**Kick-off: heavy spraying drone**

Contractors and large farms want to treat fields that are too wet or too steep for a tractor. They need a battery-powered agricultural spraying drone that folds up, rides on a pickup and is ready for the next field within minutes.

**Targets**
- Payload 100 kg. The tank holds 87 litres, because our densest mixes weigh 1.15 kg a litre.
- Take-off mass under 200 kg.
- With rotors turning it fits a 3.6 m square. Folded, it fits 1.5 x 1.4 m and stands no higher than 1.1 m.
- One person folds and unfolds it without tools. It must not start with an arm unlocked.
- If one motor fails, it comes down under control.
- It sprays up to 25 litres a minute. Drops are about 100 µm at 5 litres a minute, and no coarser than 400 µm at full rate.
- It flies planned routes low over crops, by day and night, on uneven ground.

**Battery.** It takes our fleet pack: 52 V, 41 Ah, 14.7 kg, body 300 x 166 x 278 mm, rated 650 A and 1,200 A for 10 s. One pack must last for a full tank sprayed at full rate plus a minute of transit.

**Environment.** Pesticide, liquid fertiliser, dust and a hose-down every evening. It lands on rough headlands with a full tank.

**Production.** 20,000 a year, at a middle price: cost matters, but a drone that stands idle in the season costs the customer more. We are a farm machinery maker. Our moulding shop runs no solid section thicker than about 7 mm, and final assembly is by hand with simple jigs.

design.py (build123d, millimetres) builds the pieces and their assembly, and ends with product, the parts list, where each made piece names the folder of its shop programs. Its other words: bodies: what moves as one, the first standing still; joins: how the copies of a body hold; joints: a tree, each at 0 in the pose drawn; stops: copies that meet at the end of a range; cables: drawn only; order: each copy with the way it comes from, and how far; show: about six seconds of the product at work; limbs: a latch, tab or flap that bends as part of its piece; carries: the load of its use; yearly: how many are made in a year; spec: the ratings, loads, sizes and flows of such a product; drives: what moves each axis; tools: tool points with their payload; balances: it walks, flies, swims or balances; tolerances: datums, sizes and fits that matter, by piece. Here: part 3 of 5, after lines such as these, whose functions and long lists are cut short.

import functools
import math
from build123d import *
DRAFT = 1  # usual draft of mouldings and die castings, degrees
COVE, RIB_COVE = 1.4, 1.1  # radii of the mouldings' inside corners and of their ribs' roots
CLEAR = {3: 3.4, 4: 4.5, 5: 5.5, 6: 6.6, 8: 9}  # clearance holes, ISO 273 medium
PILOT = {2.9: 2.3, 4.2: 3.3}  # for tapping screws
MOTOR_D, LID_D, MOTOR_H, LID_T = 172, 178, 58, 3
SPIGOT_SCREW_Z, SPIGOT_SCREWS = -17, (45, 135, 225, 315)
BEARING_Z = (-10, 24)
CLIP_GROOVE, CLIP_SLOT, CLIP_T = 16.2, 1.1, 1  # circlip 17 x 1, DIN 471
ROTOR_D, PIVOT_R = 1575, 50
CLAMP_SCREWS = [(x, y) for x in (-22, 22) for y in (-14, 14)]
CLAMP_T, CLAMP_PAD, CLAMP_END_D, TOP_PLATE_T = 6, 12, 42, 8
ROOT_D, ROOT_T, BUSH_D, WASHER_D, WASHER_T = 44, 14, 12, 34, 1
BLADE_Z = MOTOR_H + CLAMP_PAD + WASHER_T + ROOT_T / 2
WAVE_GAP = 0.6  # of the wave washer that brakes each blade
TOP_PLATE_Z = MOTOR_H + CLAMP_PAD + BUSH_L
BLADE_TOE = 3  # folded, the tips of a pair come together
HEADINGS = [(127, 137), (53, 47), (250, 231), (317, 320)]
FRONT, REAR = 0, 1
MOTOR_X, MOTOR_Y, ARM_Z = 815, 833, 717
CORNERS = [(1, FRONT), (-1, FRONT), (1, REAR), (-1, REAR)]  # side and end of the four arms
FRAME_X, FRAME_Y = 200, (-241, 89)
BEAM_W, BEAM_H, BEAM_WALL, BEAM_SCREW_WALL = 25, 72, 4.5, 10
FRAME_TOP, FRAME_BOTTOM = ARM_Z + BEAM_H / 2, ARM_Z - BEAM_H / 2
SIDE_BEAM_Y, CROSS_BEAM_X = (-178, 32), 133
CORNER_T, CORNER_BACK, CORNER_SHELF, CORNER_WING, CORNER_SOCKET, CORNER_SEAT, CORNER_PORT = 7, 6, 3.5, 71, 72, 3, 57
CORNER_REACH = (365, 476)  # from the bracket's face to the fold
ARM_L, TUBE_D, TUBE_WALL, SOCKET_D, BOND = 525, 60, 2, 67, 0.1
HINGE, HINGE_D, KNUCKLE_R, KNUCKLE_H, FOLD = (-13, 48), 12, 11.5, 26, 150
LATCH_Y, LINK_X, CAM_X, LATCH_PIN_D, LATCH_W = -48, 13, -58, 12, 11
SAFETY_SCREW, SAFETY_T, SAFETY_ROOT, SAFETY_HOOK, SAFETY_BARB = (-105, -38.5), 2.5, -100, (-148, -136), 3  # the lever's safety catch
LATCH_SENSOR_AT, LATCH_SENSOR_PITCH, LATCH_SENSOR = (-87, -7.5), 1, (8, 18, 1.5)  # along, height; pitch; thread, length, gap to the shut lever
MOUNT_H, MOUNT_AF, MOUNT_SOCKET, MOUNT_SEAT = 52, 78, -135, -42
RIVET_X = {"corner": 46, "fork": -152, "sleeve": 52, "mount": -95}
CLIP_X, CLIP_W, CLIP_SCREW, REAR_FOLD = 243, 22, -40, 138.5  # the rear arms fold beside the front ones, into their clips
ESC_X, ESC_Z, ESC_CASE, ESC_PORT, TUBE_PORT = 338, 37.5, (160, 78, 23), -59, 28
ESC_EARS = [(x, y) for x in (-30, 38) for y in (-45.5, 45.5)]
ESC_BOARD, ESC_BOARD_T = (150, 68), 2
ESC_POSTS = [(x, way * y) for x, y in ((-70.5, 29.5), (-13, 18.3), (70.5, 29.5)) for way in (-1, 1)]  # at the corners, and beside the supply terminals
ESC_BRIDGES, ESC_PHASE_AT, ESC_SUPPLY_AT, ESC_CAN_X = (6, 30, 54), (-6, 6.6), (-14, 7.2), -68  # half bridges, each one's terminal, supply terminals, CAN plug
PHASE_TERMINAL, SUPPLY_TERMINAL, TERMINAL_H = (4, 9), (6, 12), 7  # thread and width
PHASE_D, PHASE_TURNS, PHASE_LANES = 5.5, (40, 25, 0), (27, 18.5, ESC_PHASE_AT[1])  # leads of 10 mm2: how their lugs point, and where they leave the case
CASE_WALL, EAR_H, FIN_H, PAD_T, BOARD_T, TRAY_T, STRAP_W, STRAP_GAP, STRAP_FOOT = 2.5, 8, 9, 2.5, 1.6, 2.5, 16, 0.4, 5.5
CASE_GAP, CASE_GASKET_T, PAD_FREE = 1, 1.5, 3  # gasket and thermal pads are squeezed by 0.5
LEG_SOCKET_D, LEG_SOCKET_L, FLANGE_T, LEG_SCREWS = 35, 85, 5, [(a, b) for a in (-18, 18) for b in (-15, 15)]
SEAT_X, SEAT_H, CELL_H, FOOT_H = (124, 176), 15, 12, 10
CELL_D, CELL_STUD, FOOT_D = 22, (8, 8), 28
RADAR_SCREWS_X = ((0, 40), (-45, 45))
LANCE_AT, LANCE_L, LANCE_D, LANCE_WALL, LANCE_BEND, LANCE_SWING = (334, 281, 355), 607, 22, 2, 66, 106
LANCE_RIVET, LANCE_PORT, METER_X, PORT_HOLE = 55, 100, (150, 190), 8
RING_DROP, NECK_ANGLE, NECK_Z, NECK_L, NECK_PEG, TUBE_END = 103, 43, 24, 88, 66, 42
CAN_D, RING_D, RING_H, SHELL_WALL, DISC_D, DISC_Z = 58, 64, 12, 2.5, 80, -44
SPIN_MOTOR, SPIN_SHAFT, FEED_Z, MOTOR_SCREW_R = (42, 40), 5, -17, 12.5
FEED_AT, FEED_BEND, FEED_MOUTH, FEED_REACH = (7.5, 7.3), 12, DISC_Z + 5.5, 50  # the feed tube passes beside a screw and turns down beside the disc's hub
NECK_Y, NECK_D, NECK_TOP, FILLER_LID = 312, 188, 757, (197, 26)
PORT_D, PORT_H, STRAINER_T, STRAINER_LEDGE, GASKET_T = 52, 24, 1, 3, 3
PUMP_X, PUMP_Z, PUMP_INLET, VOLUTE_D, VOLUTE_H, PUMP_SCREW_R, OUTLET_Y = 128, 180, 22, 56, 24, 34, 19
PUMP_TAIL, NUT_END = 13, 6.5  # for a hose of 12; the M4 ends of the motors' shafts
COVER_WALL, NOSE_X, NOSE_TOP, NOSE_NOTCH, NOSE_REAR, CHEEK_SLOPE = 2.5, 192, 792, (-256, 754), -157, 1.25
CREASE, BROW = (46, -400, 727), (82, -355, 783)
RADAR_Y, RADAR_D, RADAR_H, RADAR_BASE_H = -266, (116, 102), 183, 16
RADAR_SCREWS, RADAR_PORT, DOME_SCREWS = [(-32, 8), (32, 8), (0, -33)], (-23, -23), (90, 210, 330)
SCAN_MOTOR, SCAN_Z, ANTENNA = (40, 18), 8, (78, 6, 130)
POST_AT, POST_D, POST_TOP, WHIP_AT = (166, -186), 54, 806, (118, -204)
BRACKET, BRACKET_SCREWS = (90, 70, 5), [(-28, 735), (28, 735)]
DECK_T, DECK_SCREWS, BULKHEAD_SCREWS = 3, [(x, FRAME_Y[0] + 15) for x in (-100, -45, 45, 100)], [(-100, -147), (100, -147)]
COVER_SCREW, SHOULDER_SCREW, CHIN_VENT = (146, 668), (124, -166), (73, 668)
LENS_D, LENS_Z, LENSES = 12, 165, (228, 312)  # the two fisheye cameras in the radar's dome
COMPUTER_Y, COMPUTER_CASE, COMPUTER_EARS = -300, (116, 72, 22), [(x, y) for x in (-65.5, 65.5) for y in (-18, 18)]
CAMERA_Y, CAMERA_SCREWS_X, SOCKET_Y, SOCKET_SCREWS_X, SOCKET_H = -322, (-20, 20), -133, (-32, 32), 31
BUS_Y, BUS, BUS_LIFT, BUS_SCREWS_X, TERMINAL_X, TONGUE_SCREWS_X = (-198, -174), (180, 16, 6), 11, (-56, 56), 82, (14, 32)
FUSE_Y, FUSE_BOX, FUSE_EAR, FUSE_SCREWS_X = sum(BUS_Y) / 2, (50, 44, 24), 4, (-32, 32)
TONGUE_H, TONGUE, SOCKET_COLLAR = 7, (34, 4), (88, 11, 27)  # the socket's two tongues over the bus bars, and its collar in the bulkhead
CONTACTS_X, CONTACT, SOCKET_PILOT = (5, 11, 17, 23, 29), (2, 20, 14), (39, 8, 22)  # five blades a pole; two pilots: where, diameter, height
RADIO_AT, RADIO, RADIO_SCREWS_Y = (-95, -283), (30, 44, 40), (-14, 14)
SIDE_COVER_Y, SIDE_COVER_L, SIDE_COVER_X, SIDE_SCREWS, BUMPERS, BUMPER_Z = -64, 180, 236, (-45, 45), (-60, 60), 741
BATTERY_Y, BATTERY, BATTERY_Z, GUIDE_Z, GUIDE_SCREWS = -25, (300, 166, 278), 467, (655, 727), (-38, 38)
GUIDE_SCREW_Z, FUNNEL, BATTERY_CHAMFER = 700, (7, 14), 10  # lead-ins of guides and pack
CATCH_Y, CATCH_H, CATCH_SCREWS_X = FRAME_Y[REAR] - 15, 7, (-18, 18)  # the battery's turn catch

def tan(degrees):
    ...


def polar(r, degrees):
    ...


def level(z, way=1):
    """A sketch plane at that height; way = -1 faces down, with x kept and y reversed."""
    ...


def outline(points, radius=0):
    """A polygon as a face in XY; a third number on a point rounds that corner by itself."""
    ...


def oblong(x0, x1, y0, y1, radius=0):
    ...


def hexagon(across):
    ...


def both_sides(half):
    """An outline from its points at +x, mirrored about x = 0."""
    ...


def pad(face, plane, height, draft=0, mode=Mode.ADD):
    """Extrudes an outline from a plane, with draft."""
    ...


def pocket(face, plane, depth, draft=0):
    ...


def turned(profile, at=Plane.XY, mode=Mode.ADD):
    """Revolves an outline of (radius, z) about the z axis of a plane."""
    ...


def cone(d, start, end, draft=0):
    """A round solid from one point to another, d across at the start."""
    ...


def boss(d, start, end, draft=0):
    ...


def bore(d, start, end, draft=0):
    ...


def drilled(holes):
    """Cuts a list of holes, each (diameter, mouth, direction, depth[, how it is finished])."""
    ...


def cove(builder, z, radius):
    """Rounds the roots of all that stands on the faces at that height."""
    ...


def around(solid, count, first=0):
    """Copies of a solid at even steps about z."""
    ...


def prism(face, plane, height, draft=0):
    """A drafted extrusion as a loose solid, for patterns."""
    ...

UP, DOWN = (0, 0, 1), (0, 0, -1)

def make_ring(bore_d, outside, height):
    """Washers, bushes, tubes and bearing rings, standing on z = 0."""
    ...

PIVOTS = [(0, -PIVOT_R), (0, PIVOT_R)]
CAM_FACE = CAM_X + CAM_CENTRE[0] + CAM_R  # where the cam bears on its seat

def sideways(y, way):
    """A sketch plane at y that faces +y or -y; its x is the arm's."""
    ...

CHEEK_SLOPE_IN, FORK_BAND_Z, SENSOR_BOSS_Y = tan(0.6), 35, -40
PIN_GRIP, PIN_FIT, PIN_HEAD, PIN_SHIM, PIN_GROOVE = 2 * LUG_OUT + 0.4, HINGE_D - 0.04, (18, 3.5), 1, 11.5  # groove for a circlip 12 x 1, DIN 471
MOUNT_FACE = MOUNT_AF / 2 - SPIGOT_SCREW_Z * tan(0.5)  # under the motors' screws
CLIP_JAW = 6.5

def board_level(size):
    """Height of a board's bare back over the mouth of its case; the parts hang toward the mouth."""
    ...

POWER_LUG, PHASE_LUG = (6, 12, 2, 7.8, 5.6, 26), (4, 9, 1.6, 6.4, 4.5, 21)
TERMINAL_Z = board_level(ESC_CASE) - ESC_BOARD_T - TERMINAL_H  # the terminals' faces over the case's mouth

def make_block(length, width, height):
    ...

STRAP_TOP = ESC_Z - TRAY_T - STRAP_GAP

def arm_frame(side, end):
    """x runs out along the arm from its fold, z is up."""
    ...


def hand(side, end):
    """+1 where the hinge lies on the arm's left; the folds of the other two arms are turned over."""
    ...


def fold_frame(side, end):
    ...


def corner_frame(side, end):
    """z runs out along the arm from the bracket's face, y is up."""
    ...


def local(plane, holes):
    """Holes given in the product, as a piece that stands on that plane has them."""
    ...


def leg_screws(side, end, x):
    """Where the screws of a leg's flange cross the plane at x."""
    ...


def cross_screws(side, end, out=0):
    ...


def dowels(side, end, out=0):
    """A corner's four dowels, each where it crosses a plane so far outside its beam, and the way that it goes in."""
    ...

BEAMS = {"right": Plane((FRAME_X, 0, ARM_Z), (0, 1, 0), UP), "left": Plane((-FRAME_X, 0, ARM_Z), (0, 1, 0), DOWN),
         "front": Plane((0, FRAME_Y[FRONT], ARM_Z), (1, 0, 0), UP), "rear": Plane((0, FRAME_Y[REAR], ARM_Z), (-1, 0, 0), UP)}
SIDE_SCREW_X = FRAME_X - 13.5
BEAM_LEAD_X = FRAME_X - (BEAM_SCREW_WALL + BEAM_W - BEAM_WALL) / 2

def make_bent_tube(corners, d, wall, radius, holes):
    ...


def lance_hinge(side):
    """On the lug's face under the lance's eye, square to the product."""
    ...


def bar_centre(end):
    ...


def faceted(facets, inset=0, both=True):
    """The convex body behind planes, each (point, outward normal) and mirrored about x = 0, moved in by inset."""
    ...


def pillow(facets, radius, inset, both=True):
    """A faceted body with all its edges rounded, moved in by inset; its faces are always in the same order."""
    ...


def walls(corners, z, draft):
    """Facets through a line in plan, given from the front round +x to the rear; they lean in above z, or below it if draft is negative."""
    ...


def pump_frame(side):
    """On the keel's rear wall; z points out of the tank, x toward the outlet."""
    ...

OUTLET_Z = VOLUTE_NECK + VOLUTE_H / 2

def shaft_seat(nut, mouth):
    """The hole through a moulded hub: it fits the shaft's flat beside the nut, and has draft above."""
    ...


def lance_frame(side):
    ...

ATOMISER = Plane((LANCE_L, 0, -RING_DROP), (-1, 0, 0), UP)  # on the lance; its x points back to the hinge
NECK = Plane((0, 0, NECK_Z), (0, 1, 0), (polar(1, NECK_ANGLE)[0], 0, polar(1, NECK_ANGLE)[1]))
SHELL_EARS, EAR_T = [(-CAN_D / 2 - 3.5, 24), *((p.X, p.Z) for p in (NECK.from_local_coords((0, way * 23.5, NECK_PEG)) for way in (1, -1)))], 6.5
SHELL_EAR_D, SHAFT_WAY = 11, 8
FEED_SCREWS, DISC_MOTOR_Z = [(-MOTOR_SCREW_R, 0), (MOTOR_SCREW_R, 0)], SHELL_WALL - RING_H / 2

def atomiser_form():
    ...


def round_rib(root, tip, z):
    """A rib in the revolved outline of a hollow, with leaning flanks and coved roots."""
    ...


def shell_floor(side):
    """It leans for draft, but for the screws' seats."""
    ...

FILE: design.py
def atomiser_hollow(side):
    """The room in the housing, with the ribs that grip the motor and the tube."""
    r, foot, top, motor = CAN_D / 2 - SHELL_WALL, -RING_H / 2, SPIN_MOTOR[1] + 10 - SHELL_WALL, SPIN_MOTOR[0] / 2 + 0.05
    with BuildPart() as hollow:
        turned([(0, foot), (r - 1.5, foot), *round_rib(r - 1.5, motor, 1), (r - 1.5, 2 - foot), (r, 4 - foot, COVE), *round_rib(r, motor, 16), (r, top - 9, 6), (r - 12, top, 8), (0, top + 1)])
        split(bisect_by=shell_floor(side).offset(SHELL_WALL - 0.3))
        fillet(hollow.faces().sort_by(Axis.Z)[0].edges(), COVE)
        turned([(0, 0), (23 - SHELL_WALL, 0), *round_rib(20.5 - SHELL_WALL, LANCE_D / 2, TUBE_END + 7), (19 - SHELL_WALL, NECK_L - 10, COVE),
                (LANCE_D / 2, NECK_L - 3 - SHELL_WALL / 2), (LANCE_D / 2, NECK_L + 2), (0, NECK_L + 2)], NECK)
        boss(SHAFT_WAY, (0, 0, foot - 1), (0, 0, 0))
    return hollow.part


def make_atomiser_shell(side):
    """The half at +y or -y of the atomiser's housing; the ring's middle is the origin."""
    hole = CLEAR[3] if side > 0 else PILOT[2.9]
    with BuildPart() as shell:
        add(atomiser_form())
        for x, z in SHELL_EARS:
            boss(SHELL_EAR_D, (x, 0, z), (x, side * EAR_T, z), 2)
        add(atomiser_hollow(side), mode=Mode.SUBTRACT)
        split(bisect_by=shell_floor(side))
        for x, y in FEED_SCREWS:
            boss(7, (x, y, -RING_H / 2), (x, y, DISC_MOTOR_Z))
        boss(4.1, NECK.from_local_coords((side * 18.5, 0, NECK_PEG)), NECK.from_local_coords((side * 8.5, 0, NECK_PEG)), 0.6)  # peg in the tube
        split(bisect_by=sideways(0, side))
        drilled([*((hole, (x, 0, z), (0, side, 0), EAR_T) for x, z in SHELL_EARS), *((CLEAR[3], (x, y, -RING_H / 2), UP, SHELL_WALL) for x, y in FEED_SCREWS)])
    return shell.part


def make_atomiser_shell_a():
    return make_atomiser_shell(1)


def make_atomiser_shell_b():
    return make_atomiser_shell(-1)


def make_atomiser_ring():
    r, half = RING_D / 2, RING_H / 2
    with BuildPart() as ring:
        turned([(CAN_D / 2 - 1.12, half), (r - 1, half), (r - 0.2, half - 1), (r, -half), (CAN_D / 2 - 0.98, -half)])
    return ring.part


FEED_D, FEED_ROOF = 8, 3
FEED_HOLES = [(FEED_D + BOND, (CAN_D / 2 + 1, FEED_AT[1], FEED_Z), (-1, 0, 0), 7)]
FEED_CORNERS = [(FEED_REACH, 0, FEED_Z), (FEED_AT[0], 0, FEED_Z), (FEED_AT[0], 0, FEED_MOUTH)]


def feed_cone_moulding():
    r, top, rim = CAN_D / 2, -RING_H / 2, DISC_Z + 5
    with BuildPart() as feed:
        turned([(4, top), (r, top), (r + 0.5, -23, COVE), (DISC_D / 2 + 3, rim + 6), (DISC_D / 2 + 3.3, rim), (DISC_D / 2 + 0.8, rim), (DISC_D / 2 + 0.5, rim + 4.8, COVE),
                (r - 2.5, -24), (r - 3, top - FEED_ROOF, COVE), (4, top - FEED_ROOF)])
        drilled([(CLEAR[3], (x, y, top), DOWN, FEED_ROOF) for x, y in FEED_SCREWS])
    return feed.part


def make_feed_cone():
    with BuildPart() as feed:
        add(feed_cone_moulding())
        drilled(FEED_HOLES)
    return feed.part


def make_feed_tube():
    """An elbow that pours on the disc inside its ribs."""
    return make_bent_tube(FEED_CORNERS, FEED_D, 1, FEED_BEND, [])


DISC_HUB = 14


def make_atomiser_disc():
    with BuildPart() as disc:
        turned([(0, DISC_Z), (DISC_D / 2, DISC_Z), (DISC_D / 2, DISC_Z + 2), (8, DISC_Z + 2), (5.5, DISC_Z + 4), (5, DISC_Z + DISC_HUB), (0, DISC_Z + DISC_HUB)])
        add(around(prism(oblong(14, DISC_D / 2 - 1, -0.6, 0.6), level(DISC_Z + 2), 2.2), 24))  # ribs that fling the liquid out
        add(shaft_seat(DISC_Z, DISC_Z + DISC_HUB), mode=Mode.SUBTRACT)
    return disc.part


def make_atomiser_motor():
    d, length = SPIN_MOTOR
    face = DISC_MOTOR_Z
    with BuildPart() as motor:
        turned([(3, face), (d / 2, face), (d / 2, face + length - 3), (d / 2 - 3, face + length), (0, face + length), (0, face + 30), (3, face + 30)])
        drilled([(3, (x, y, face), UP, 7) for x, y in FEED_SCREWS])
    return motor.part


METER_TAIL_Z, HOSE_END_L, HOSE_WALL = -17, 18, 2


def make_flow_meter():
    """Hangs under the lance from z = 0, with a hose tail at each end."""
    with BuildPart() as meter:
        pad(oblong(-32, 32, -13, 13, 5), level(0, -1), 30)
        for d, x in ((PUMP_TAIL, -50), (FEED_D, 50)):
            boss(d, (0, 0, METER_TAIL_Z), (x, 0, METER_TAIL_Z))
        bore(FEED_D - 2, (-50, 0, METER_TAIL_Z), (50, 0, METER_TAIL_Z))
        drilled([(4, (x - sum(METER_X) / 2, 0, 0), DOWN, 9.5) for x in METER_X])
    return meter.part


def make_hose_end(tail):
    return make_ring(tail - 0.4, tail + 2 * HOSE_WALL - 0.4, HOSE_END_L)


def make_hose_clip(tail):
    r = tail / 2 + HOSE_WALL - 0.5
    with BuildPart() as clip:
        turned([(r, 2), (r + 0.6, 2), (r + 0.6, 9), (r, 9)])
    return clip.part


# ---------------------------------------------------------------- nose

def through(a, b, c):
    """The facet through three points that run anticlockwise, seen from outside."""
    return a, tuple((Vector(b) - Vector(a)).cross(Vector(c) - Vector(a)))


def on_cheek(x, z):
    return x, CREASE[1] + (x - CREASE[0]) * CHEEK_SLOPE, z


CHEEK = (CREASE, (CHEEK_SLOPE, -1, 0))
SHOULDER = through(BROW, on_cheek(167, 760), (92, -200, NOSE_TOP))
SHOULDER_END = ((NOSE_X, -194, 0), (*SHOULDER[1][:2], 0))  # leaves the shoulder's lowest edge a land of 1
NOSE = [CHEEK, SHOULDER, SHOULDER_END, ((0, 0, NOSE_TOP), UP), ((0, *BROW[1:]), (0, -1, 3)), ((0, *CREASE[1:]), (0, CREASE[2] - BROW[2], BROW[1] - CREASE[1])),
        ((0, *CREASE[1:]), (0, -1, -0.47)), ((NOSE_X, 0, NOSE_NOTCH[1]), (1, 0, tan(DRAFT))), ((0, 0, 560), DOWN), ((0, -100, 0), (0, 1, 0))]
CHIN_EDGE = [(0, 636), (27, 636), (31, 623), (40, 623), (74, 658), (400, 658)]  # the cover's lower edge, seen from the front


def nose_cuts():
    """What is cut from the faceted shell: all under its lower edge, the room of the frame, and all behind it."""
    return [prism(outline(both_sides([*CHIN_EDGE, (400, 200)])), Plane.XZ, 900),
            prism(outline([NOSE_NOTCH, (NOSE_REAR, NOSE_NOTCH[1]), (NOSE_REAR, 1200), (300, 1200), (300, 200), (NOSE_NOTCH[0], 200)]), Plane.YZ.offset(-400), 800)]


def cheek_spot(side, place):
    x, y, z = on_cheek(*place)
    return Plane((side * x, y, z), z_dir=(side * CHEEK_SLOPE, -1, 0))


def cover_screw(side):
    return cheek_spot(side, COVER_SCREW)


def on_shoulder(side, x, y):
    at, way = map(Vector, SHOULDER)
    return side * x, y, at.Z - (way.X * (x - at.X) + way.Y * (y - at.Y)) / way.Z


def shoulder_screw(side):
    x, y, z = SHOULDER[1]
    return Plane(on_shoulder(side, *SHOULDER_SCREW), z_dir=(side * x, y, z))


def post_foot(side):
    """Where an antenna post stands on the shoulder; x points down the slope."""
    x, y, _ = SHOULDER[1]
    return Plane(on_shoulder(side, *POST_AT), (side * x, y, 0), UP)


POST_SLOPE = math.hypot(*SHOULDER[1][:2]) / SHOULDER[1][2]
NOSE_HOLES = [*((CLEAR[4], (x, RADAR_Y + y, NOSE_TOP), DOWN, COVER_WALL) for x, y in RADAR_SCREWS), (10, (RADAR_PORT[0], RADAR_Y + RADAR_PORT[1], NOSE_TOP), DOWN, COVER_WALL),
              *((CLEAR[3], p.origin, -p.z_dir, COVER_WALL) for side in (1, -1) for p in (cover_screw(side), shoulder_screw(side), cheek_spot(side, CHIN_VENT))),
              *((12, post_foot(side).origin + Vector(0, 0, 4), DOWN, 11) for side in (1, -1))]


def nose_cover_moulding():
    with BuildPart() as cover:
        add(faceted(NOSE))
        r = RADAR_D[0] / 2 + 0.3
        turned([(r, -8), (r, 0), (r + 2.2, 2), (r + 17, -8)], Plane((0, RADAR_Y, NOSE_TOP)))  # collar round the radar's foot
        add([pillow(NOSE, COVER_WALL + COVE, COVER_WALL), *nose_cuts()], mode=Mode.SUBTRACT)
    return cover.part


def make_nose_cover():
    with BuildPart() as cover:
        add(nose_cover_moulding())
        drilled(NOSE_HOLES)
    return cover.part


ANTENNA_D, ANTENNA_SEAT = 42, 6


def make_antenna_post():
    r, top = POST_D / 2, POST_TOP - post_foot(1).origin.Z
    with BuildPart() as post:
        turned([(r + 0.8, -12), (r - 0.8, top - 1), (r - 1.8, top), (ANTENNA_D / 2 + 0.15, top), (ANTENNA_D / 2 + 0.05, top - ANTENNA_SEAT, COVE), (8, top - ANTENNA_SEAT),
                (8, top - ANTENNA_SEAT - 2.5), (r - 3.2, top - ANTENNA_SEAT - 2.5, COVE), (r - 1.8, -12)])
        split(bisect_by=Plane((0, 0, 0), z_dir=(POST_SLOPE, 0, 1)))
    return post.part


def make_satellite_antenna():
    r = ANTENNA_D / 2
    with BuildPart() as antenna:
        turned([(0, -ANTENNA_SEAT), (r, -ANTENNA_SEAT, 1.5), (r, 0), (r - 0.5, 29, 4), (0, 29)])
    return antenna.part


DECK_Z = FRAME_BOTTOM - DECK_T
DECK_PLAN = [(0, -353), (75, -353), (152, -257), (152, -160), (140, -112), (0, -112)]
DECK_RIM, DECK_PORT_Y = 9, -253
DECK_HOLES = [(PILOT[2.9], cover_screw(side).origin - cover_screw(side).z_dir * COVER_WALL, -cover_screw(side).z_dir, 7) for side in (1, -1)]


def deck_moulding():
    """The floor of the nose, screwed under the front beam."""
    plan = both_sides(DECK_PLAN[1:-1])
    with BuildPart() as deck:
        pad(outline(plan, 4), level(DECK_Z), DECK_T)
        for a, b in zip(plan, [*plan[1:], plan[0]]):  # ribs under the edge
            way = Vector(b) - Vector(a)
            if a[1] != b[1] or a[1] > DECK_PLAN[0][1]:
                pad(oblong(8, way.length - 8, -4.2, -2, 0.9), Plane((*a, DECK_Z), way, DOWN), DECK_RIM, DRAFT)
        for x in (-60, 60):
            pad(oblong(x - 1.1, x + 1.1, 120, 270, 0.9), level(DECK_Z, -1), DECK_RIM, DRAFT)
        for x, y in BULKHEAD_SCREWS:
            boss(9.5, (x, y, DECK_Z), (x, y, DECK_Z - DECK_RIM), 2)
        cove(deck, DECK_Z, RIB_COVE)
        reach, low = TERMINAL_X + POWER_LUG[-1], BUS_LIFT + BUS[2] + 2
        pad(oblong(-reach, reach, FUSE_Y - 1.4, FUSE_Y + 1.4, 1), level(FRAME_BOTTOM), low + 10, 0.7)  # a wall between plus and minus, lower under the socket's tongues
        pocket(oblong(-44, 44, FUSE_Y - 3, FUSE_Y + 3), level(FRAME_BOTTOM + low), 11, -3)
        for y in BUS_Y:
            for x in BUS_SCREWS_X:
                boss(9.5, (x, y, FRAME_BOTTOM), (x, y, FRAME_BOTTOM + BUS_LIFT), 2)
        cove(deck, FRAME_BOTTOM, RIB_COVE)
        for x in FUSE_SCREWS_X:
            boss(9.5, (x, FUSE_Y, FRAME_BOTTOM), (x, FUSE_Y, FRAME_BOTTOM + BUS_LIFT - 2), 2)
        for side in (1, -1):  # ears for the cover's screws
            screw = cover_screw(side)
            root = screw.origin - screw.z_dir * (COVER_WALL + 0.05)
            ear = Plane((root.X, root.Y, FRAME_BOTTOM), (-screw.z_dir).cross(Vector(DOWN)), DOWN)
            pocket(oblong(-11, 11, -5, 15), ear.offset(DECK_T), DECK_RIM, -DRAFT)
            pad(oblong(-8, 8, 0, 6, 1.5), ear, 21, 0.6)
        plain = [*DECK_SCREWS, *((x, COMPUTER_Y + y) for x, y in COMPUTER_EARS), *((x, CAMERA_Y) for x in CAMERA_SCREWS_X), *((x, SOCKET_Y) for x in SOCKET_SCREWS_X),
                 *((RADIO_AT[0], RADIO_AT[1] + y) for y in RADIO_SCREWS_Y)]
        drilled([*((CLEAR[4], (x, y, DECK_Z), UP, DECK_T) for x, y in plain), *((CLEAR[6], (side * WHIP_AT[0], WHIP_AT[1], DECK_Z), UP, DECK_T) for side in (1, -1)),
                 (24, (0, DECK_PORT_Y, DECK_Z), UP, DECK_T), (12, (0, SOCKET_Y, DECK_Z), UP, DECK_T),
                 *((PILOT[4.2], (x, y, FRAME_BOTTOM), DOWN, DECK_T + DECK_RIM) for x, y in BULKHEAD_SCREWS)])
        for x in FUSE_SCREWS_X:  # these pilots are blind, so that no screw leads from a bar to the wet side
            bore(PILOT[4.2] + 0.1, (x, FUSE_Y, DECK_Z), (x, FUSE_Y, DECK_Z + 10), 0.6)
        for x, y in ((x, y) for x in BUS_SCREWS_X for y in BUS_Y):
            bore(PILOT[4.2] + 0.1, (x, y, FRAME_BOTTOM + BUS_LIFT), (x, y, FRAME_BOTTOM), 0.6)
    return deck.part


def make_deck():
    with BuildPart() as deck:
        add(deck_moulding())
        drilled(DECK_HOLES)
    return deck.part


BULKHEAD_FOOT = 3
BULKHEAD_HOLES = [(CLEAR[4], (x, y, FRAME_BOTTOM + BULKHEAD_FOOT + 0.05), DOWN, BULKHEAD_FOOT + 0.05) for x, y in BULKHEAD_SCREWS]
BULKHEAD_Y, BULKHEAD_TAB = NOSE_REAR - COVER_WALL, 6
BULKHEAD_TOP = NOSE_TOP - COVER_WALL - 0.8  # leaves the gate's stub room under the cover
BULKHEAD_TAB_HOLES = [(PILOT[2.9], p.origin - p.z_dir * COVER_WALL, -p.z_dir, BULKHEAD_TAB + 0.5) for p in map(shoulder_screw, (1, -1))]


def bulkhead_moulding():
    """Closes the nose toward the battery."""
    inside, x, top = FRAME_X - BEAM_W - 0.5, SOCKET_COLLAR[0] / 2 + 0.2, FRAME_BOTTOM + SOCKET_COLLAR[2] + 0.2  # the socket's collar fills its notch
    with BuildPart() as wall:
        pad(outline(both_sides([(0, top), (x, top), (x, FRAME_BOTTOM), (128, FRAME_BOTTOM), (134, FRAME_BOTTOM + 26), (inside, FRAME_BOTTOM + 26),
                                (inside, FRAME_TOP + 0.5), (FRAME_X, FRAME_TOP + 0.5), (FRAME_X, BULKHEAD_TOP), (0, BULKHEAD_TOP)])), Plane.XZ.offset(-NOSE_REAR), COVER_WALL)
        add(faceted(NOSE, COVER_WALL + 0.3), mode=Mode.INTERSECT)
        rearward = sideways(NOSE_REAR, 1)
        for x, _ in BULKHEAD_SCREWS:
            pad(oblong(x - 14, x + 14, -FRAME_BOTTOM - BULKHEAD_FOOT - 0.1, -FRAME_BOTTOM), rearward, 18, 0.5)
        for x in (-122, -62, 62, 122):
            pad(oblong(x - 1, x + 1, -765, -FRAME_BOTTOM - 2), rearward, 6, DRAFT)
        for screw in map(shoulder_screw, (1, -1)):  # tabs for the screws in the cover's shoulders
            (x, _, z), (a, _, c) = screw.origin, screw.z_dir
            with BuildPart():
                pad(oblong(-5, 5, -COVER_WALL - BULKHEAD_TAB, 0), Plane((x, BULKHEAD_Y, z), (c, 0, -a), (0, -1, 0)), 12, DRAFT)
                split(bisect_by=screw.offset(-COVER_WALL - 0.05), keep=Keep.BOTTOM)
    return wall.part


def make_bulkhead():
    with BuildPart() as wall:
        add(bulkhead_moulding())
        drilled([*BULKHEAD_HOLES, *BULKHEAD_TAB_HOLES])
    return wall.part


BUS_HOLES = [*((CLEAR[4], (x, 0, BUS[2]), DOWN, BUS[2]) for x in BUS_SCREWS_X), *((6, (x, 0, BUS[2]), DOWN, BUS[2], "tap") for x in (-TERMINAL_X, *TONGUE_SCREWS_X, TERMINAL_X))]


def make_bus_bar():
    with BuildPart() as bar:
        add(make_block(*BUS))
        drilled(BUS_HOLES)
    return bar.part


BRACKET_AT = Plane((0, FRAME_Y[FRONT], NOSE_TOP - COVER_WALL), (1, 0, 0), DOWN)  # the angle's heel; its legs run to +y and +z
BRACKET_HOLES = local(BRACKET_AT, [*((CLEAR[6], (x, FRAME_Y[FRONT], z), (0, -1, 0), BRACKET[2]) for x, z in BRACKET_SCREWS),
                                   *((4, (x, RADAR_Y + y, BRACKET_AT.origin.Z), DOWN, BRACKET[2], "tap") for x, y in RADAR_SCREWS),
                                   (10, (RADAR_PORT[0], RADAR_Y + RADAR_PORT[1], BRACKET_AT.origin.Z), DOWN, BRACKET[2])])

def make_radar_bracket():
    length, leg, wall = BRACKET
    with BuildPart() as bracket:
        pad(outline([(0, 0), (leg, 0), (leg, wall), (wall, wall), (wall, leg), (0, leg)]), Plane.YZ.offset(-length / 2), length)
        drilled(BRACKET_HOLES)
    return bracket.part


def make_cable_bush():
    with BuildPart() as bush:
        turned([(3.5, -1.5), (6.5, -1.5), (6.5, 0), (5.15, 0), (5.15, BRACKET[2] - 0.7), (4.6, BRACKET[2]), (3.5, BRACKET[2])])
    return bush.part


DOME_WALL, RADAR_FLOOR, DOME_SCREW_Z = 2.2, 3, 9
RADAR_BASE_R = RADAR_D[0] / 2 - DOME_WALL - 0.1
DOME_DRAFT, DOME_PLAY = 2, 0.5
SCAN_SCREWS = [(-MOTOR_SCREW_R, 0), (MOTOR_SCREW_R, 0)]


def dome_holes(d, r, depth):
    return [(d, (*polar(r - DOME_SCREW_Z * tan(DOME_DRAFT), a), DOME_SCREW_Z), (*polar(-1, a), -tan(DOME_DRAFT)), depth) for a in DOME_SCREWS]


RADAR_BASE_HOLES, DOME_HOLES = dome_holes(PILOT[2.9], RADAR_BASE_R, 9.5), dome_holes(CLEAR[3], RADAR_D[0] / 2, DOME_WALL + 0.2)
LENS_R = RADAR_D[1] / 2 + (RADAR_H - LENS_Z) * tan(DOME_DRAFT)
LENS_HOLES = [(LENS_D, (*polar(LENS_R, a), LENS_Z), (*polar(-1, a), -tan(DOME_DRAFT)), DOME_WALL + 0.8) for a in LENSES]


def radar_base_moulding():
    r, lean = RADAR_BASE_R - DOME_PLAY, RADAR_BASE_H * tan(DOME_DRAFT)
    top = r - lean
    lands = turned([(r - 2, 0), (RADAR_BASE_R, 0), (RADAR_BASE_R - lean, RADAR_BASE_H), (top - 2, RADAR_BASE_H)], mode=Mode.PRIVATE)  # the dome bears only at its screws
    with BuildPart() as base:
        turned([(0, SCAN_Z - 3), (18, SCAN_Z - 3, COVE), (18.5, 0), (r, 0), (top, RADAR_BASE_H), (top - 2.7, RADAR_BASE_H), (top - 3, RADAR_FLOOR, COVE), (21.5, RADAR_FLOOR, COVE),
                (21, SCAN_Z), (0, SCAN_Z)])
        for angle in DOME_SCREWS:
            add(Rot(0, 0, angle) * prism(oblong(top - 7.5, top - 1.5, -2.6, 2.6), level(RADAR_FLOOR), RADAR_BASE_H - RADAR_FLOOR - 2, DRAFT))
            add(Rot(0, 0, angle) * (prism(oblong(top - 4, r + 3, -5, 5), level(0), RADAR_BASE_H, DRAFT) & lands))
        drilled([*((CLEAR[4], (x, y, 0), UP, RADAR_FLOOR) for x, y in RADAR_SCREWS), (10, (*RADAR_PORT, 0), UP, RADAR_FLOOR), *((CLEAR[3], (x, y, 0), UP, SCAN_Z) for x, y in SCAN_SCREWS)])
    return base.part


def make_radar_base():
    with BuildPart() as base:
        add(radar_base_moulding())
        drilled(RADAR_BASE_HOLES)
    return base.part


def radar_dome_moulding():
    r, top, step, wall = RADAR_D[0] / 2, RADAR_D[1] / 2, RADAR_H - 42, DOME_WALL
    waist = r - step * tan(DOME_DRAFT)
    with BuildPart() as dome:
        turned([(r, 0), (waist, step), (waist - 0.7, step + 0.7), (top, RADAR_H, 9), (0, RADAR_H), (0, RADAR_H - wall), (top - wall, RADAR_H - wall, 7),
                (waist - wall - 0.5, step), (waist - wall, step - 3), (r - wall, 0)])
    return dome.part


def make_radar_dome():
    with BuildPart() as dome:
        add(radar_dome_moulding())
        drilled([*DOME_HOLES, *LENS_HOLES])
    return dome.part


def make_fisheye():
    """Its rim lies on the dome at z = 0."""
    r = LENS_D / 2 - 0.05
    with BuildPart() as camera:
        turned([(0, -8), (r - 0.5, -8), (r, -7.5), (r, 0), (r + 1, 0), (r + 1, 0.8), (r - 1, 0.8), (2.5, 2.2, 5), (0, 2.2)])
    return camera.part


CARRIER_Z, CARRIER_T = SCAN_Z + SCAN_MOTOR[1], 3
CARRIER_SCREWS = [(0, -MOTOR_SCREW_R), (0, MOTOR_SCREW_R)]


def make_scan_stator():
    with BuildPart() as stator:
        turned([(0, SCAN_Z), (SCAN_MOTOR[0] / 2, SCAN_Z), (SCAN_MOTOR[0] / 2, SCAN_Z + 6), (4, SCAN_Z + 6), (4, CARRIER_Z - 3), (0, CARRIER_Z - 3)])
        drilled([(3, (x, y, SCAN_Z), UP, 5.5) for x, y in SCAN_SCREWS])
    return stator.part


def make_scan_rotor():
    with BuildPart() as rotor:
        turned([(4.03, SCAN_Z + 6.1), (SCAN_MOTOR[0] / 2, SCAN_Z + 6.1), (SCAN_MOTOR[0] / 2, CARRIER_Z), (0, CARRIER_Z), (0, CARRIER_Z - 2.9), (4.03, CARRIER_Z - 2.9)])
        drilled([(3, (x, y, CARRIER_Z), DOWN, 6.5) for x, y in CARRIER_SCREWS])
    return rotor.part


def make_antenna_carrier():
    """A turntable with two slotted posts for the antenna."""
    width, thick, _ = ANTENNA
    with BuildPart() as carrier:
        boss(width + 12, (0, 0, 0), (0, 0, CARRIER_T))
        for side in (1, -1):
            x, y = width / 2 + 0.05, thick / 2 + 0.05
            post = [(x - 9, -y - 2.4), (x + 2.4, -y - 2.4), (x + 2.4, y + 2.4), (x - 9, y + 2.4), (x - 9, y), (x, y), (x, -y), (x - 9, -y)]
            pad(outline([(side * a, side * b) for a, b in post]), level(CARRIER_T), 22, 0.6)
        drilled([(CLEAR[3], (x, y, 0), UP, CARRIER_T) for x, y in CARRIER_SCREWS])
    return carrier.part


SIDE_COVER_TOP, SIDE_SKIRT, SIDE_STEP = 768, 730, 218
SIDE_COVER = [*walls([(FRAME_X - BEAM_W, -SIDE_COVER_L / 2), (SIDE_COVER_X - 12, -SIDE_COVER_L / 2), (SIDE_COVER_X, 14 - SIDE_COVER_L / 2), (SIDE_COVER_X, SIDE_COVER_L / 2 - 14),
                      (SIDE_COVER_X - 12, SIDE_COVER_L / 2), (FRAME_X - BEAM_W, SIDE_COVER_L / 2), (FRAME_X - BEAM_W, -SIDE_COVER_L / 2)], BUMPER_Z, 3),
              ((0, 0, SIDE_COVER_TOP), UP), ((SIDE_COVER_X, 0, 754), (1, 0, 1.2)), ((0, 0, 700), DOWN)]
SIDE_EDGE = [(160, FRAME_TOP), (SIDE_STEP, FRAME_TOP), (SIDE_STEP + 3, SIDE_SKIRT), (260, SIDE_SKIRT)]
BUMPER_WAY = Vector(1, 0, tan(3)).normalized()
SIDE_COVER_HOLES = [(6, (SIDE_COVER_X, y, BUMPER_Z), -BUMPER_WAY, COVER_WALL) for y in BUMPERS]


def side_cover_wells():
    return [cone(9.5, (SIDE_SCREW_X, y, FRAME_TOP + COVER_WALL), (SIDE_SCREW_X, y, SIDE_COVER_TOP + 1), -DRAFT) for y in SIDE_SCREWS]


def side_cover_moulding():
    with BuildPart() as cover:
        add(faceted(SIDE_COVER, both=False))
        add(pillow(SIDE_COVER, COVER_WALL + COVE, COVER_WALL, both=False), mode=Mode.SUBTRACT)
        pocket(outline([*SIDE_EDGE, (260, 690), (160, 690)]), Plane.XZ.offset(-SIDE_COVER_L), 2 * SIDE_COVER_L)
        for y in SIDE_SCREWS:
            boss(13, (SIDE_SCREW_X, y, FRAME_TOP), (SIDE_SCREW_X, y, SIDE_COVER_TOP - 1), -DRAFT)
        add(side_cover_wells(), mode=Mode.SUBTRACT)
        drilled([(CLEAR[4], (SIDE_SCREW_X, y, FRAME_TOP), UP, COVER_WALL) for y in SIDE_SCREWS])
    return cover.part


def make_side_cover():
    with BuildPart() as cover:
        add(side_cover_moulding())
        drilled(SIDE_COVER_HOLES)
    return cover.part


def make_bumper():
    with BuildPart() as bumper:
        pad(oblong(-10, 10, -14, 14, 6), level(0), 4.5, 15)
        turned([(0, 0), (3.22, 0), (3.18, -4.5), (2.5, -6), (0, -6)])  # the peg is a little wider than its hole in the cover's wall
    return bumper.part


# ---------------------------------------------------------------- battery and bought sensors

GUIDE_DEPTH, GUIDE_T, BATTERY_RIB = FRAME_X - BEAM_W - BATTERY[0] / 2 - 0.5, 3.5, 12


def make_battery_guide():
    """Its back lies on z = 0 against a side beam and y is up; the battery's rib runs between the two boxes, whose tops are a funnel both ways."""
    (low, top), (wide, tall), groove, half = (z - GUIDE_SCREW_Z for z in GUIDE_Z), FUNNEL, BATTERY_RIB + 0.2, 62
    plan = oblong(-half, half, low, top, 3)
    with BuildPart() as guide:
        pad(oblong(-half - 5, half + 5, low - 5, top + 5), level(0), GUIDE_T)
        for side in (1, -1):
            for wall, how in ((0, Mode.ADD), (2.7, Mode.SUBTRACT)):
                box = [(groove + wall, low + wall), (half - wall, low + wall), (half - wall, top - wall), (groove + wide + 0.6 * wall, top - wall), (groove + wall, top - tall - 0.25 * wall)]
                pad(outline([(side * x, y) for x, y in box], 3 - wall / 3), level(GUIDE_T), GUIDE_DEPTH - GUIDE_T, -0.5 if wall else 0.5, how)
        cove(guide, GUIDE_T, COVE)
        pad(plan, level(0), GUIDE_DEPTH, 0.6, Mode.INTERSECT)
        pocket(outline([(top - tall, GUIDE_DEPTH), (top, GUIDE_DEPTH - wide), (top, GUIDE_DEPTH)]), Plane.YZ.offset(-70), 140)
        drilled([(CLEAR[4], (x, 0, 0), UP, GUIDE_T) for x in GUIDE_SCREWS])
    return guide.part


def make_battery():
    """Stands in the product's frame, less its y."""
    width, depth, height = BATTERY
    top, shoulder, nose = BATTERY_Z + height, GUIDE_Z[1] - 0.04, FRAME_BOTTOM + SOCKET_H + 1
    socket = SOCKET_Y - BATTERY_Y
    with BuildPart() as battery:
        pad(oblong(-width / 2, width / 2, -depth / 2, depth / 2, 12), level(BATTERY_Z), height)
        chamfer(battery.edges().group_by(Axis.Z)[0], BATTERY_CHAMFER)
        tip = GUIDE_Z[0] - 20  # the ribs are pointed, and lie in the whole height of the guides before the contacts meet
        pad(outline(both_sides([(BATTERY_RIB - 8, tip), (BATTERY_RIB, tip + 16), (BATTERY_RIB, shoulder)])), Plane.YZ.offset(-width / 2 - 8), width + 16)
        pad(oblong(-width / 2 - 17, width / 2 + 17, -64, 64, 8), level(shoulder), top - shoulder)
        pad(oblong(-52, 52, socket - 20, -depth / 2 + 1, 5), level(nose), top - nose)
        pad(oblong(-15, 15, depth / 2 - 17, depth / 2 - 4, 3), level(top), FRAME_TOP + CATCH_H - 0.8 - top)  # lug under the catch
        (x, d, tall), across = SOCKET_PILOT, CONTACT[1] / 2 + 0.3
        pocket(oblong(-CONTACTS_X[-1] - 1.3, CONTACTS_X[-1] + 1.3, socket - across, socket + across), level(nose), CONTACT[2] + 1)  # receptacle
        for way in (1, -1):
            turned([(0, 0), (d / 2 + 2, 0), (d / 2 + 0.2, 2), (d / 2 + 0.2, tall + 1), (0, tall + 1)], Plane((way * x, socket, nose)), Mode.SUBTRACT)
        add([prism(oblong(x - 4, x + 4, way * depth / 2 - 3, way * depth / 2 + 3), level(BATTERY_Z + 25), height - 90) for x in range(-120, 121, 20) for way in (1, -1)], mode=Mode.SUBTRACT)  # cooling grooves
        add([prism(oblong(-70, 70, y - 16, y + 16, 8), level(top, -1), 28) for y in (-28, 28)], mode=Mode.SUBTRACT)  # hand holes beside the grip
    return battery.part


def make_battery_socket():
    with BuildPart() as socket:
        pad(oblong(-45, 45, -19, 19, 5), level(0), SOCKET_H)
        (thick, wide, high), (x, d, tall), (across, deep, height) = CONTACT, SOCKET_PILOT, SOCKET_COLLAR
        blade = outline(both_sides([(wide / 2, SOCKET_H), (wide / 2, SOCKET_H + high - 4), (wide / 2 - 2, SOCKET_H + high)]))
        add([prism(blade, Plane.YZ.offset(way * place - thick / 2), thick) for place in CONTACTS_X for way in (1, -1)])
        for way in (1, -1):  # pointed pilots find the pack before the blades do
            turned([(0, 0), (d / 2, 0), (d / 2, tall - 5), (d / 2 - 2.5, tall), (0, tall)], Plane((way * x, 0, SOCKET_H)))
        pad(oblong(-across / 2, across / 2, -19 - deep, -13), level(0), height)
        top, middle = BUS_LIFT + BUS[2], sum(TONGUE_SCREWS_X) / 2
        for way, y in zip((1, -1), (y - SOCKET_Y for y in BUS_Y)):  # sheathed copper tongues, each with a bare foot on its bus bar
            x0, x1 = (way * middle + half for half in (-TONGUE[0] / 2, TONGUE[0] / 2))
            pad(oblong(x0, x1, y - 8, -15), level(top + TONGUE_H - TONGUE[1]), TONGUE[1])
            pad(oblong(x0, x1, y - 8, y + 8), level(top), TONGUE_H)
            drilled([(CLEAR[6], (way * x, y, top), UP, TONGUE_H) for x in TONGUE_SCREWS_X])
        drilled([(4, (x, 0, 0), UP, 9) for x in SOCKET_SCREWS_X])
    return socket.part


def make_fuse_box():
    """Hangs from z = 0, with its lid below."""
    length, width, height = FUSE_BOX
    with BuildPart() as box:
        pad(oblong(-length / 2, length / 2, -width / 2, width / 2, 4), level(0, -1), height)
        pad(oblong(FUSE_SCREWS_X[0] - 6, FUSE_SCREWS_X[1] + 6, -6, 6, 4), level(0, -1), FUSE_EAR)
        drilled([(CLEAR[4], (x, 0, 0), DOWN, FUSE_EAR) for x in FUSE_SCREWS_X])
    return box.part


def make_catch_base():
    with BuildPart() as base:
        pad(oblong(-26, 26, -10, 10, 4), level(0), CATCH_H)
        boss(10, (0, 0, 0), (0, 0, CATCH_H + 9))
        drilled([hole for x in CATCH_SCREWS_X for hole in ((CLEAR[4], (x, 0, 0), UP, CATCH_H), (8.5, (x, 0, CATCH_H / 2), UP, CATCH_H))])
    return base.part


def make_battery_catch():
    """Shut, it reaches toward -y over the battery's lug."""
    with BuildPart() as catch:
        pad(oblong(-8, 8, -32, 10, 6), level(CATCH_H + 0.05), 11)
        pad(oblong(-2.5, 2.5, -26, 10, 2), level(CATCH_H + 11), 9)
        bore(10.06, (0, 0, CATCH_H), (0, 0, CATCH_H + 9.05))
    return catch.part


def make_camera():
    """Hangs from z = 0, with its lens between two lamps."""
    with BuildPart() as camera:
        pad(oblong(-28, 28, -12, 18, 5), level(0, -1), 44)
        pad(oblong(-26, 26, -14, 26, 8), level(-44, -1), 26)
        for x, d in ((-15, 10), (0, 15), (15, 10)):
            boss(d, (x, -20, -57), (x, -30, -58))
        drilled([(4, (x, 0, 0), DOWN, 9) for x in CAMERA_SCREWS_X])
    return camera.part


def make_radio():
    """Stands on z = 0: the link that carries the pilot's commands up and the camera's picture down."""
    length, width, height = RADIO
    with BuildPart() as radio:
        pad(oblong(-length / 2, length / 2, -width / 2, width / 2, 4), level(0), height)
        add([prism(oblong(-length / 2, length / 2, y - 1.5, y + 1.5), level(height, -1), 5) for y in range(-15, 16, 6)], mode=Mode.SUBTRACT)
        drilled([(4, (0, y, 0), UP, 9) for y in RADIO_SCREWS_Y])
    return radio.part


def make_whip():
    with BuildPart() as whip:
        turned([(0, 11), (3, 11), (3, 0), (6, 0), (6, -14), (4.5, -18), (4, -126, 3), (0, -126)])
    return whip.part


def make_terrain_radar():
    """Hangs under the front bar from z = 0: radar, forward cameras and lamp in one finned case."""
    with BuildPart() as radar:
        pad(oblong(-24, 64, -22, 30, 6), level(0, -1), 56)
        add([prism(oblong(x - 2, x + 2, -33, -28), level(-22), 20) for x in range(-12, 54, 13)])
        for x in (0, 40):
            boss(22, (x, -28, -39), (x, -36, -41))
        boss(34, (64, -4, -36), (100, -4, -36))
        drilled([(4, (x, 0, 0), DOWN, 10) for x in RADAR_SCREWS_X[FRONT]])
    return radar.part


def make_rear_radar():
    with BuildPart() as radar:
        pad(oblong(-30, 50, -92, 0, 24), Plane.YZ.offset(-62), 124)
        pad(oblong(-22, 42, -80, -12, 14), Plane.YZ.offset(-80), 18)
        drilled([(4, (x, 0, 0), DOWN, 10) for x in RADAR_SCREWS_X[REAR]])
    return radar.part


# ---------------------------------------------------------------- standard parts

CAP_HEAD, KEY = {3: 5.5, 4: 7, 5: 8.5, 6: 10, 8: 13}, {3: 2.5, 4: 3, 5: 4, 6: 5, 8: 6}
BUTTON_HEAD, NUT = {4: (7.6, 2.2, 2.5), 5: (9.5, 2.75, 3), 6: (10.5, 3.3, 4), 8: (14, 4.4, 5)}, {4: (7, 5), 6: (10, 7)}  # lock nuts


def make_cap_screw(d, length):
    r, head = d / 2, CAP_HEAD[d] / 2
    with BuildPart() as screw:
        turned([(0, -length), (r - 0.12 * d, -length), (r, 0.12 * d - length), (r, 0), (head, 0), (head, 0.9 * d), (head - 0.1 * d, d), (0, d)])
        pocket(hexagon(KEY[d]), level(d, -1), 0.55 * d)
    return screw.part


def make_button_screw(d, length):
    r, (head, high, key) = d / 2, BUTTON_HEAD[d]
    with BuildPart() as screw:
        turned([(0, -length), (r - 0.12 * d, -length), (r, 0.12 * d - length), (r, 0), (head / 2, 0), (head / 2, 0.15 * high), (0.42 * head, 0.6 * high), (0.24 * head, high), (0, high)])
        pocket(hexagon(key), level(high, -1), 0.6 * high)
    return screw.part


def make_tapping_screw(d, length):
    r, head, high = d / 2, 0.95 * d, 0.8 * d
    with BuildPart() as screw:
        turned([(0, -length), (0.1 * d, -length), (r, 0.8 * d - length), (r, 0), (head, 0), (head, 0.5 * high), (0.65 * head, high), (0, high)])
        for a, b in ((0.45 * d, 0.1 * d), (0.1 * d, 0.45 * d)):
            pocket(oblong(-a, a, -b, b), level(high, -1), 0.5 * high)
    return screw.part


def make_nut(d):
    with BuildPart() as nut:
        pad(hexagon(NUT[d][0]), level(0), NUT[d][1])
        bore(d, (0, 0, 0), (0, 0, NUT[d][1]))
    return nut.part


SHOULDER_L = 16


def make_shoulder_screw():
    """The shoulder stands on z = 0."""
    with BuildPart() as screw:
        turned([(0, -11), (2.4, -11), (3, -10.4), (3, -2.6), (2.3, -2.6), (2.3, 0), (4, 0), (4, SHOULDER_L), (6.5, SHOULDER_L), (6.5, SHOULDER_L + 5.5), (0, SHOULDER_L + 5.5)])
        pocket(hexagon(4), level(SHOULDER_L + 5.5, -1), 3.3)
    return screw.part


def make_cable_lug(screw_d, width, palm, d, core, end):
    """The palm lies on z = 0; the cable leaves toward +x."""
    start = width / 2 + 2
    half = [(-width / 2, width / 2, 3), (start - 3, width / 2, 2), (start, d / 2 + 0.1), (start + 3, d / 2 + 0.1)]
    with BuildPart() as lug:
        pad(outline([*half, *((p[0], -p[1], *p[2:]) for p in half[::-1])]), level(0), palm)
        boss(d, (start, 0, d / 2 + 0.2), (end, 0, d / 2 + 0.2))
        drilled([(screw_d + 0.4, (0, 0, 0), UP, palm), (core, (end, 0, d / 2 + 0.2), (-1, 0, 0), end - start - 4)])
    return lug.part


def make_insert():
    with BuildPart() as insert:
        add(Pos(0, 0, -CELL_STUD[1]) * make_ring(CELL_STUD[0], CELL_STUD[0] + 1, CELL_STUD[1]))
    return insert.part


def make_rivet(grip):
    with BuildPart() as rivet:
        turned([(0, 0.8), (1.5, 0.8), (1.5, 2), (3.4, 1.6), (5, 0.7), (5, 0), (2.4, 0), (2.4, -grip), (3.5, -grip - 1.9), (2.6, -grip - 4.8), (0, -grip - 4.8)])
    return rivet.part


def make_pin(d, length):
    with BuildPart() as pin:
        turned([(0, 0), (d / 2 - 0.4, 0), (d / 2, 0.4), (d / 2, length - 0.4), (d / 2 - 0.4, length), (0, length)])
    return pin.part


# ---------------------------------------------------------------- where the copies stand

def at(point, way=UP, across=None):
    """A place whose z points that way; a screw's head lies on that side."""
    return Plane(origin=point, x_dir=across, z_dir=way).location


def each(frames, *places):
    return [frame * place for frame in frames for place in places]


def mouths(holes):
    """The places of the screws that go into a list of holes."""
    return [at(mouth, -Vector(way)) for _, mouth, way, *_ in holes]


HERE, OVER, SIDES, ENDS = Location(), Rot(180, 0, 0), (1, -1), (FRONT, REAR)
ARMS = [arm_frame(*corner).location for corner in CORNERS]
FOLDS = [fold_frame(*corner).location for corner in CORNERS]
HINGES = [arm * Pos(HINGE[0], hand(*corner) * HINGE[1]) for arm, corner in zip(ARMS, CORNERS)]
LINKS, CAMS = each(FOLDS, Pos(LINK_X, LATCH_Y)), each(FOLDS, Pos(CAM_X, LATCH_Y))
CLIPS = each(FOLDS[:2], at((CLIP_X, 0, 0), (1, 0, 0), (0, -1, 0)))
CONTROLLERS = each(ARMS, Pos(ESC_X, 0, ESC_Z + CASE_GAP))
# where the lugs lie on a controller's terminals; x points along their leads
SUPPLY_LUGS = [at((ESC_SUPPLY_AT[0], way * ESC_SUPPLY_AT[1], TERMINAL_Z), DOWN, (-1, 0, 0)) for way in (-1, 1)]  # plus, minus
PHASE_LUGS = [at((bridge + ESC_PHASE_AT[0], way * ESC_PHASE_AT[1], TERMINAL_Z), DOWN, (*polar(1, way * turn), 0)) for way in (1, -1) for bridge, turn in zip(ESC_BRIDGES, PHASE_TURNS)]
MOTORS = each(ARMS, Pos(ARM_L, 0, MOUNT_H), Pos(ARM_L, 0, -MOUNT_H) * OVER)
HUBS = [Pos(motor.position) * Rot(0, 0, heading) for motor, heading in zip(MOTORS, sum(HEADINGS, ()))]
ROTORS = [hub * OVER if k % 2 else hub for k, hub in enumerate(HUBS)]
SPINS = [hand(*corner) * way for corner in CORNERS for way in (-1, 1)]  # +1: counter-clockwise, seen from above
BLADES = [[hub * Pos(0, way * PIVOT_R, BLADE_Z * (-1) ** k) * Rot(0, 0, -way * BLADE_TOE) for way in (-1, 1)] for k, hub in enumerate(HUBS)]
BARS = [Pos(bar_centre(end)) for end in ENDS]
SEATS = [BARS[end] * Pos(side * SEAT_X[end], 0) for side, end in CORNERS]
PUMPS = [pump_frame(side).location for side in SIDES]
LUGS = [lance_hinge(side).location for side in SIDES]
LANCES = [lance_frame(side).location for side in SIDES]
ATOMISERS = each(LANCES, ATOMISER.location)
FEEDS = each(ATOMISERS, Pos(0, FEED_AT[1]))
METERS = each(LANCES, Pos(sum(METER_X) / 2, 0, -LANCE_D / 2))
METER_SCREW_DROP = math.sqrt((LANCE_D / 2 - LANCE_WALL) ** 2 - (BUTTON_HEAD[4][0] / 2) ** 2)  # the heads lie inside the tube
PUMP_HOSE_ENDS = [place for pump, meter in zip(PUMPS, METERS) for place in (pump * at((40, OUTLET_Y, OUTLET_Z), (1, 0, 0)), meter * at((-34, 0, METER_TAIL_Z), (-1, 0, 0)))]
FEED_HOSE_ENDS = [place for meter, feed in zip(METERS, FEEDS) for place in (meter * at((34, 0, METER_TAIL_Z), (1, 0, 0)), feed * at((FEED_REACH - 16, 0, FEED_Z), (1, 0, 0)))]
LID = Pos(0, NECK_Y, NECK_TOP + GASKET_T)
RADAR, COMPUTER, CATCH = Pos(0, RADAR_Y, NOSE_TOP), Pos(0, COMPUTER_Y, FRAME_BOTTOM), Pos(0, CATCH_Y, FRAME_TOP)
BUS_BARS = [Pos(0, y, FRAME_BOTTOM + BUS_LIFT) * Rot(0, 0, turn) for y, turn in zip(BUS_Y, (0, 180))]  # plus, minus
TERMINALS = each(BUS_BARS, *(Rot(0, 0, turn) * Pos(TERMINAL_X, 0, BUS[2] + POWER_LUG[2]) for turn in (0, 180)))  # between two lugs that lie back to back
SIDE_COVERS = [Pos(0, SIDE_COVER_Y) * Rot(0, 0, turn) for turn in (0, 180)]
GUIDES = [at((side * (FRAME_X - BEAM_W), BATTERY_Y, GUIDE_SCREW_Z), (-side, 0, 0), (0, -side, 0)) for side in SIDES]


def arm_rivets(*along):
    return [at((x, SOCKET_D / 2 + 0.1, 0), (0, 1, 0)) for x in along]


def board_places(size):
    return Pos(0, 0, board_level(size)) * OVER


def pad_place(size, x):
    return Pos(x, 0, board_level(size) + PAD_T - PAD_FREE)


def terminal_places(lugs):
    return [Pos(lug.position) * OVER * Pos(0, 0, -TERMINAL_H) for lug in lugs]


def board_screws(size, posts, thick=BOARD_T):
    return [at((x, y, board_level(size) - thick), DOWN) for x, y in posts]


PLACES = {
    # frame
    **{f"{name.capitalize()} beam": [plane.location] for name, plane in BEAMS.items()},
    **{f"Corner {name}": [corner_frame(*corner).location] for name, corner in zip(("front right", "front left", "rear right", "rear left"), CORNERS)},
    "Corner screw": [at(p, (0, 2 * end - 1, 0)) for side, end in CORNERS for p in cross_screws(side, end, CORNER_T)],
    "Leg screw": [at(p, (side, 0, 0)) for side, end in CORNERS for p in leg_screws(side, end, FRAME_X + CORNER_T + FLANGE_T)],
    "Dowel": [at(point, way) for corner in CORNERS for point, way in dowels(*corner, CORNER_T)],
    "Beam bush": [at((side * BEAM_LEAD_X, y, ARM_Z), (0, way, 0), (-way, 0, 0)) for side in SIDES for y, way in zip(SIDE_BEAM_Y, (1, -1))],
    # folds
    "Front stub tube": FOLDS[:2], "Rear stub tube": FOLDS[2:], "Fork": FOLDS, "Root sleeve": FOLDS, "Arm tube": ARMS,
    "Cable grip": each(ARMS, at((0, 0, 0), (1, 0, 0), (0, 1, 0))),
    "Stub rivet": [fold * place for fold, (_, end) in zip(FOLDS, CORNERS) for place in arm_rivets(RIVET_X["corner"] - CORNER_REACH[end], RIVET_X["fork"])],
    "Arm rivet": each(FOLDS, *arm_rivets(RIVET_X["sleeve"], ARM_L + RIVET_X["mount"])),
    "Hinge pin": each(HINGES, Pos(0, 0, PIN_GRIP / 2)),
    "Hinge pin washer": each(HINGES, Pos(0, 0, -PIN_GRIP / 2) * OVER),
    "Hinge pin circlip": each(HINGES, Pos(0, 0, -PIN_GRIP / 2 - PIN_SHIM) * OVER),
    "Hinge washer": each(HINGES, Pos(0, 0, KNUCKLE_H), Pos(0, 0, -KNUCKLE_H) * OVER),
    "Link pin": LINKS, "Cam pin": CAMS, "Latch lever": CAMS,
    "Latch stud": each(FOLDS, at(((LINK_X + CAM_X) / 2, LATCH_Y, 0), (1, 0, 0), UP)),
    "Cam seat": each(FOLDS, at((CAM_FACE, 0, 0), (1, 0, 0), (0, 1, 0))),
    "Safety catch": FOLDS, "Safety catch screw": each(FOLDS, Pos(*SAFETY_SCREW, FORK_BAND_Z + 0.04)),
    "Latch sensor": each(FOLDS, at((LATCH_SENSOR_AT[0], LATCH_Y + LATCH_SENSOR[2], LATCH_SENSOR_AT[1]), (0, -1, 0))),
    # arms
    "Motor mount": each(FOLDS, Pos(ARM_L, 0)), "Arm clip": CLIPS,
    "Clip screw": each(CLIPS, at((CLIP_SCREW, CLIP_JAW + 0.05, 0), (0, 1, 0))),
    "Clip nut": each(CLIPS, at((CLIP_SCREW, -CLIP_JAW - 0.05, 0), (0, -1, 0), UP)),
    "Controller tray": each(ARMS, Pos(ESC_X, 0)), "Controller case": CONTROLLERS,
    "Controller strap": each(ARMS, *(at((ESC_X + x, 0, 0), (1, 0, 0), (0, 1, 0)) for x, _ in ESC_EARS[::2])),
    "Controller screw": each(ARMS, *(at((ESC_X + x, y, STRAP_TOP - STRAP_FOOT), DOWN) for x, y in ESC_EARS)),
    "Controller gasket": each(ARMS, Pos(ESC_X, 0, ESC_Z)),
    "Lead seal": each(CONTROLLERS, at((ESC_CASE[0] / 2 - CASE_WALL - 0.2, 0, 0), (1, 0, 0), (0, 1, 0))),
    "Controller pad": each(CONTROLLERS, pad_place(ESC_CASE, ESC_BRIDGES[1])),
    "Supply terminal": each(CONTROLLERS, *terminal_places(SUPPLY_LUGS)), "Phase terminal": each(CONTROLLERS, *terminal_places(PHASE_LUGS)),
    "Supply lug": each(CONTROLLERS, *SUPPLY_LUGS), "Supply screw": each(each(CONTROLLERS, *SUPPLY_LUGS), Pos(0, 0, POWER_LUG[2])),
    "Phase lug": each(CONTROLLERS, *PHASE_LUGS), "Phase screw": each(each(CONTROLLERS, *PHASE_LUGS), Pos(0, 0, PHASE_LUG[2])),
    "Controller board": each(CONTROLLERS, board_places(ESC_CASE)),
    "Controller board screw": each(CONTROLLERS, *board_screws(ESC_CASE, ESC_POSTS, ESC_BOARD_T)),
    # motors and rotors
    "Motor base": MOTORS, "Stator": MOTORS,
    "Motor screw": each(MOTORS, *(at((*polar(MOUNT_FACE, a), SPIGOT_SCREW_Z), (*polar(1, a), 0)) for a in SPIGOT_SCREWS)),
    "Bearing outer ring": each(MOTORS, *(Pos(0, 0, z) for z in BEARING_Z)),
    "Bearing inner ring": each(ROTORS, *(Pos(0, 0, z) for z in BEARING_Z)),
    "Motor bell": ROTORS, "Magnet ring": ROTORS, "Motor shaft": ROTORS, "Bearing spacer": ROTORS,
    "Circlip": each(ROTORS, Pos(0, 0, BEARING_Z[0] - CLIP_T)),
    "Blade clamp": each(ROTORS, Pos(0, 0, MOTOR_H)), "Clamp plate": each(ROTORS, Pos(0, 0, TOP_PLATE_Z)),
    "Clamp screw": each(ROTORS, *(Pos(x, y, MOTOR_H + CLAMP_T) for x, y in CLAMP_SCREWS)),
    "Blade bush": each(ROTORS, *(Pos(x, y, MOTOR_H + CLAMP_PAD) for x, y in PIVOTS)),
    "Blade washer": each(ROTORS, *(Pos(x, y, z) for z in (MOTOR_H + CLAMP_PAD, BLADE_Z + ROOT_T / 2) for x, y in PIVOTS)),
    "Blade wave washer": each(ROTORS, *(Pos(x, y, TOP_PLATE_Z - WAVE_GAP) for x, y in PIVOTS)),
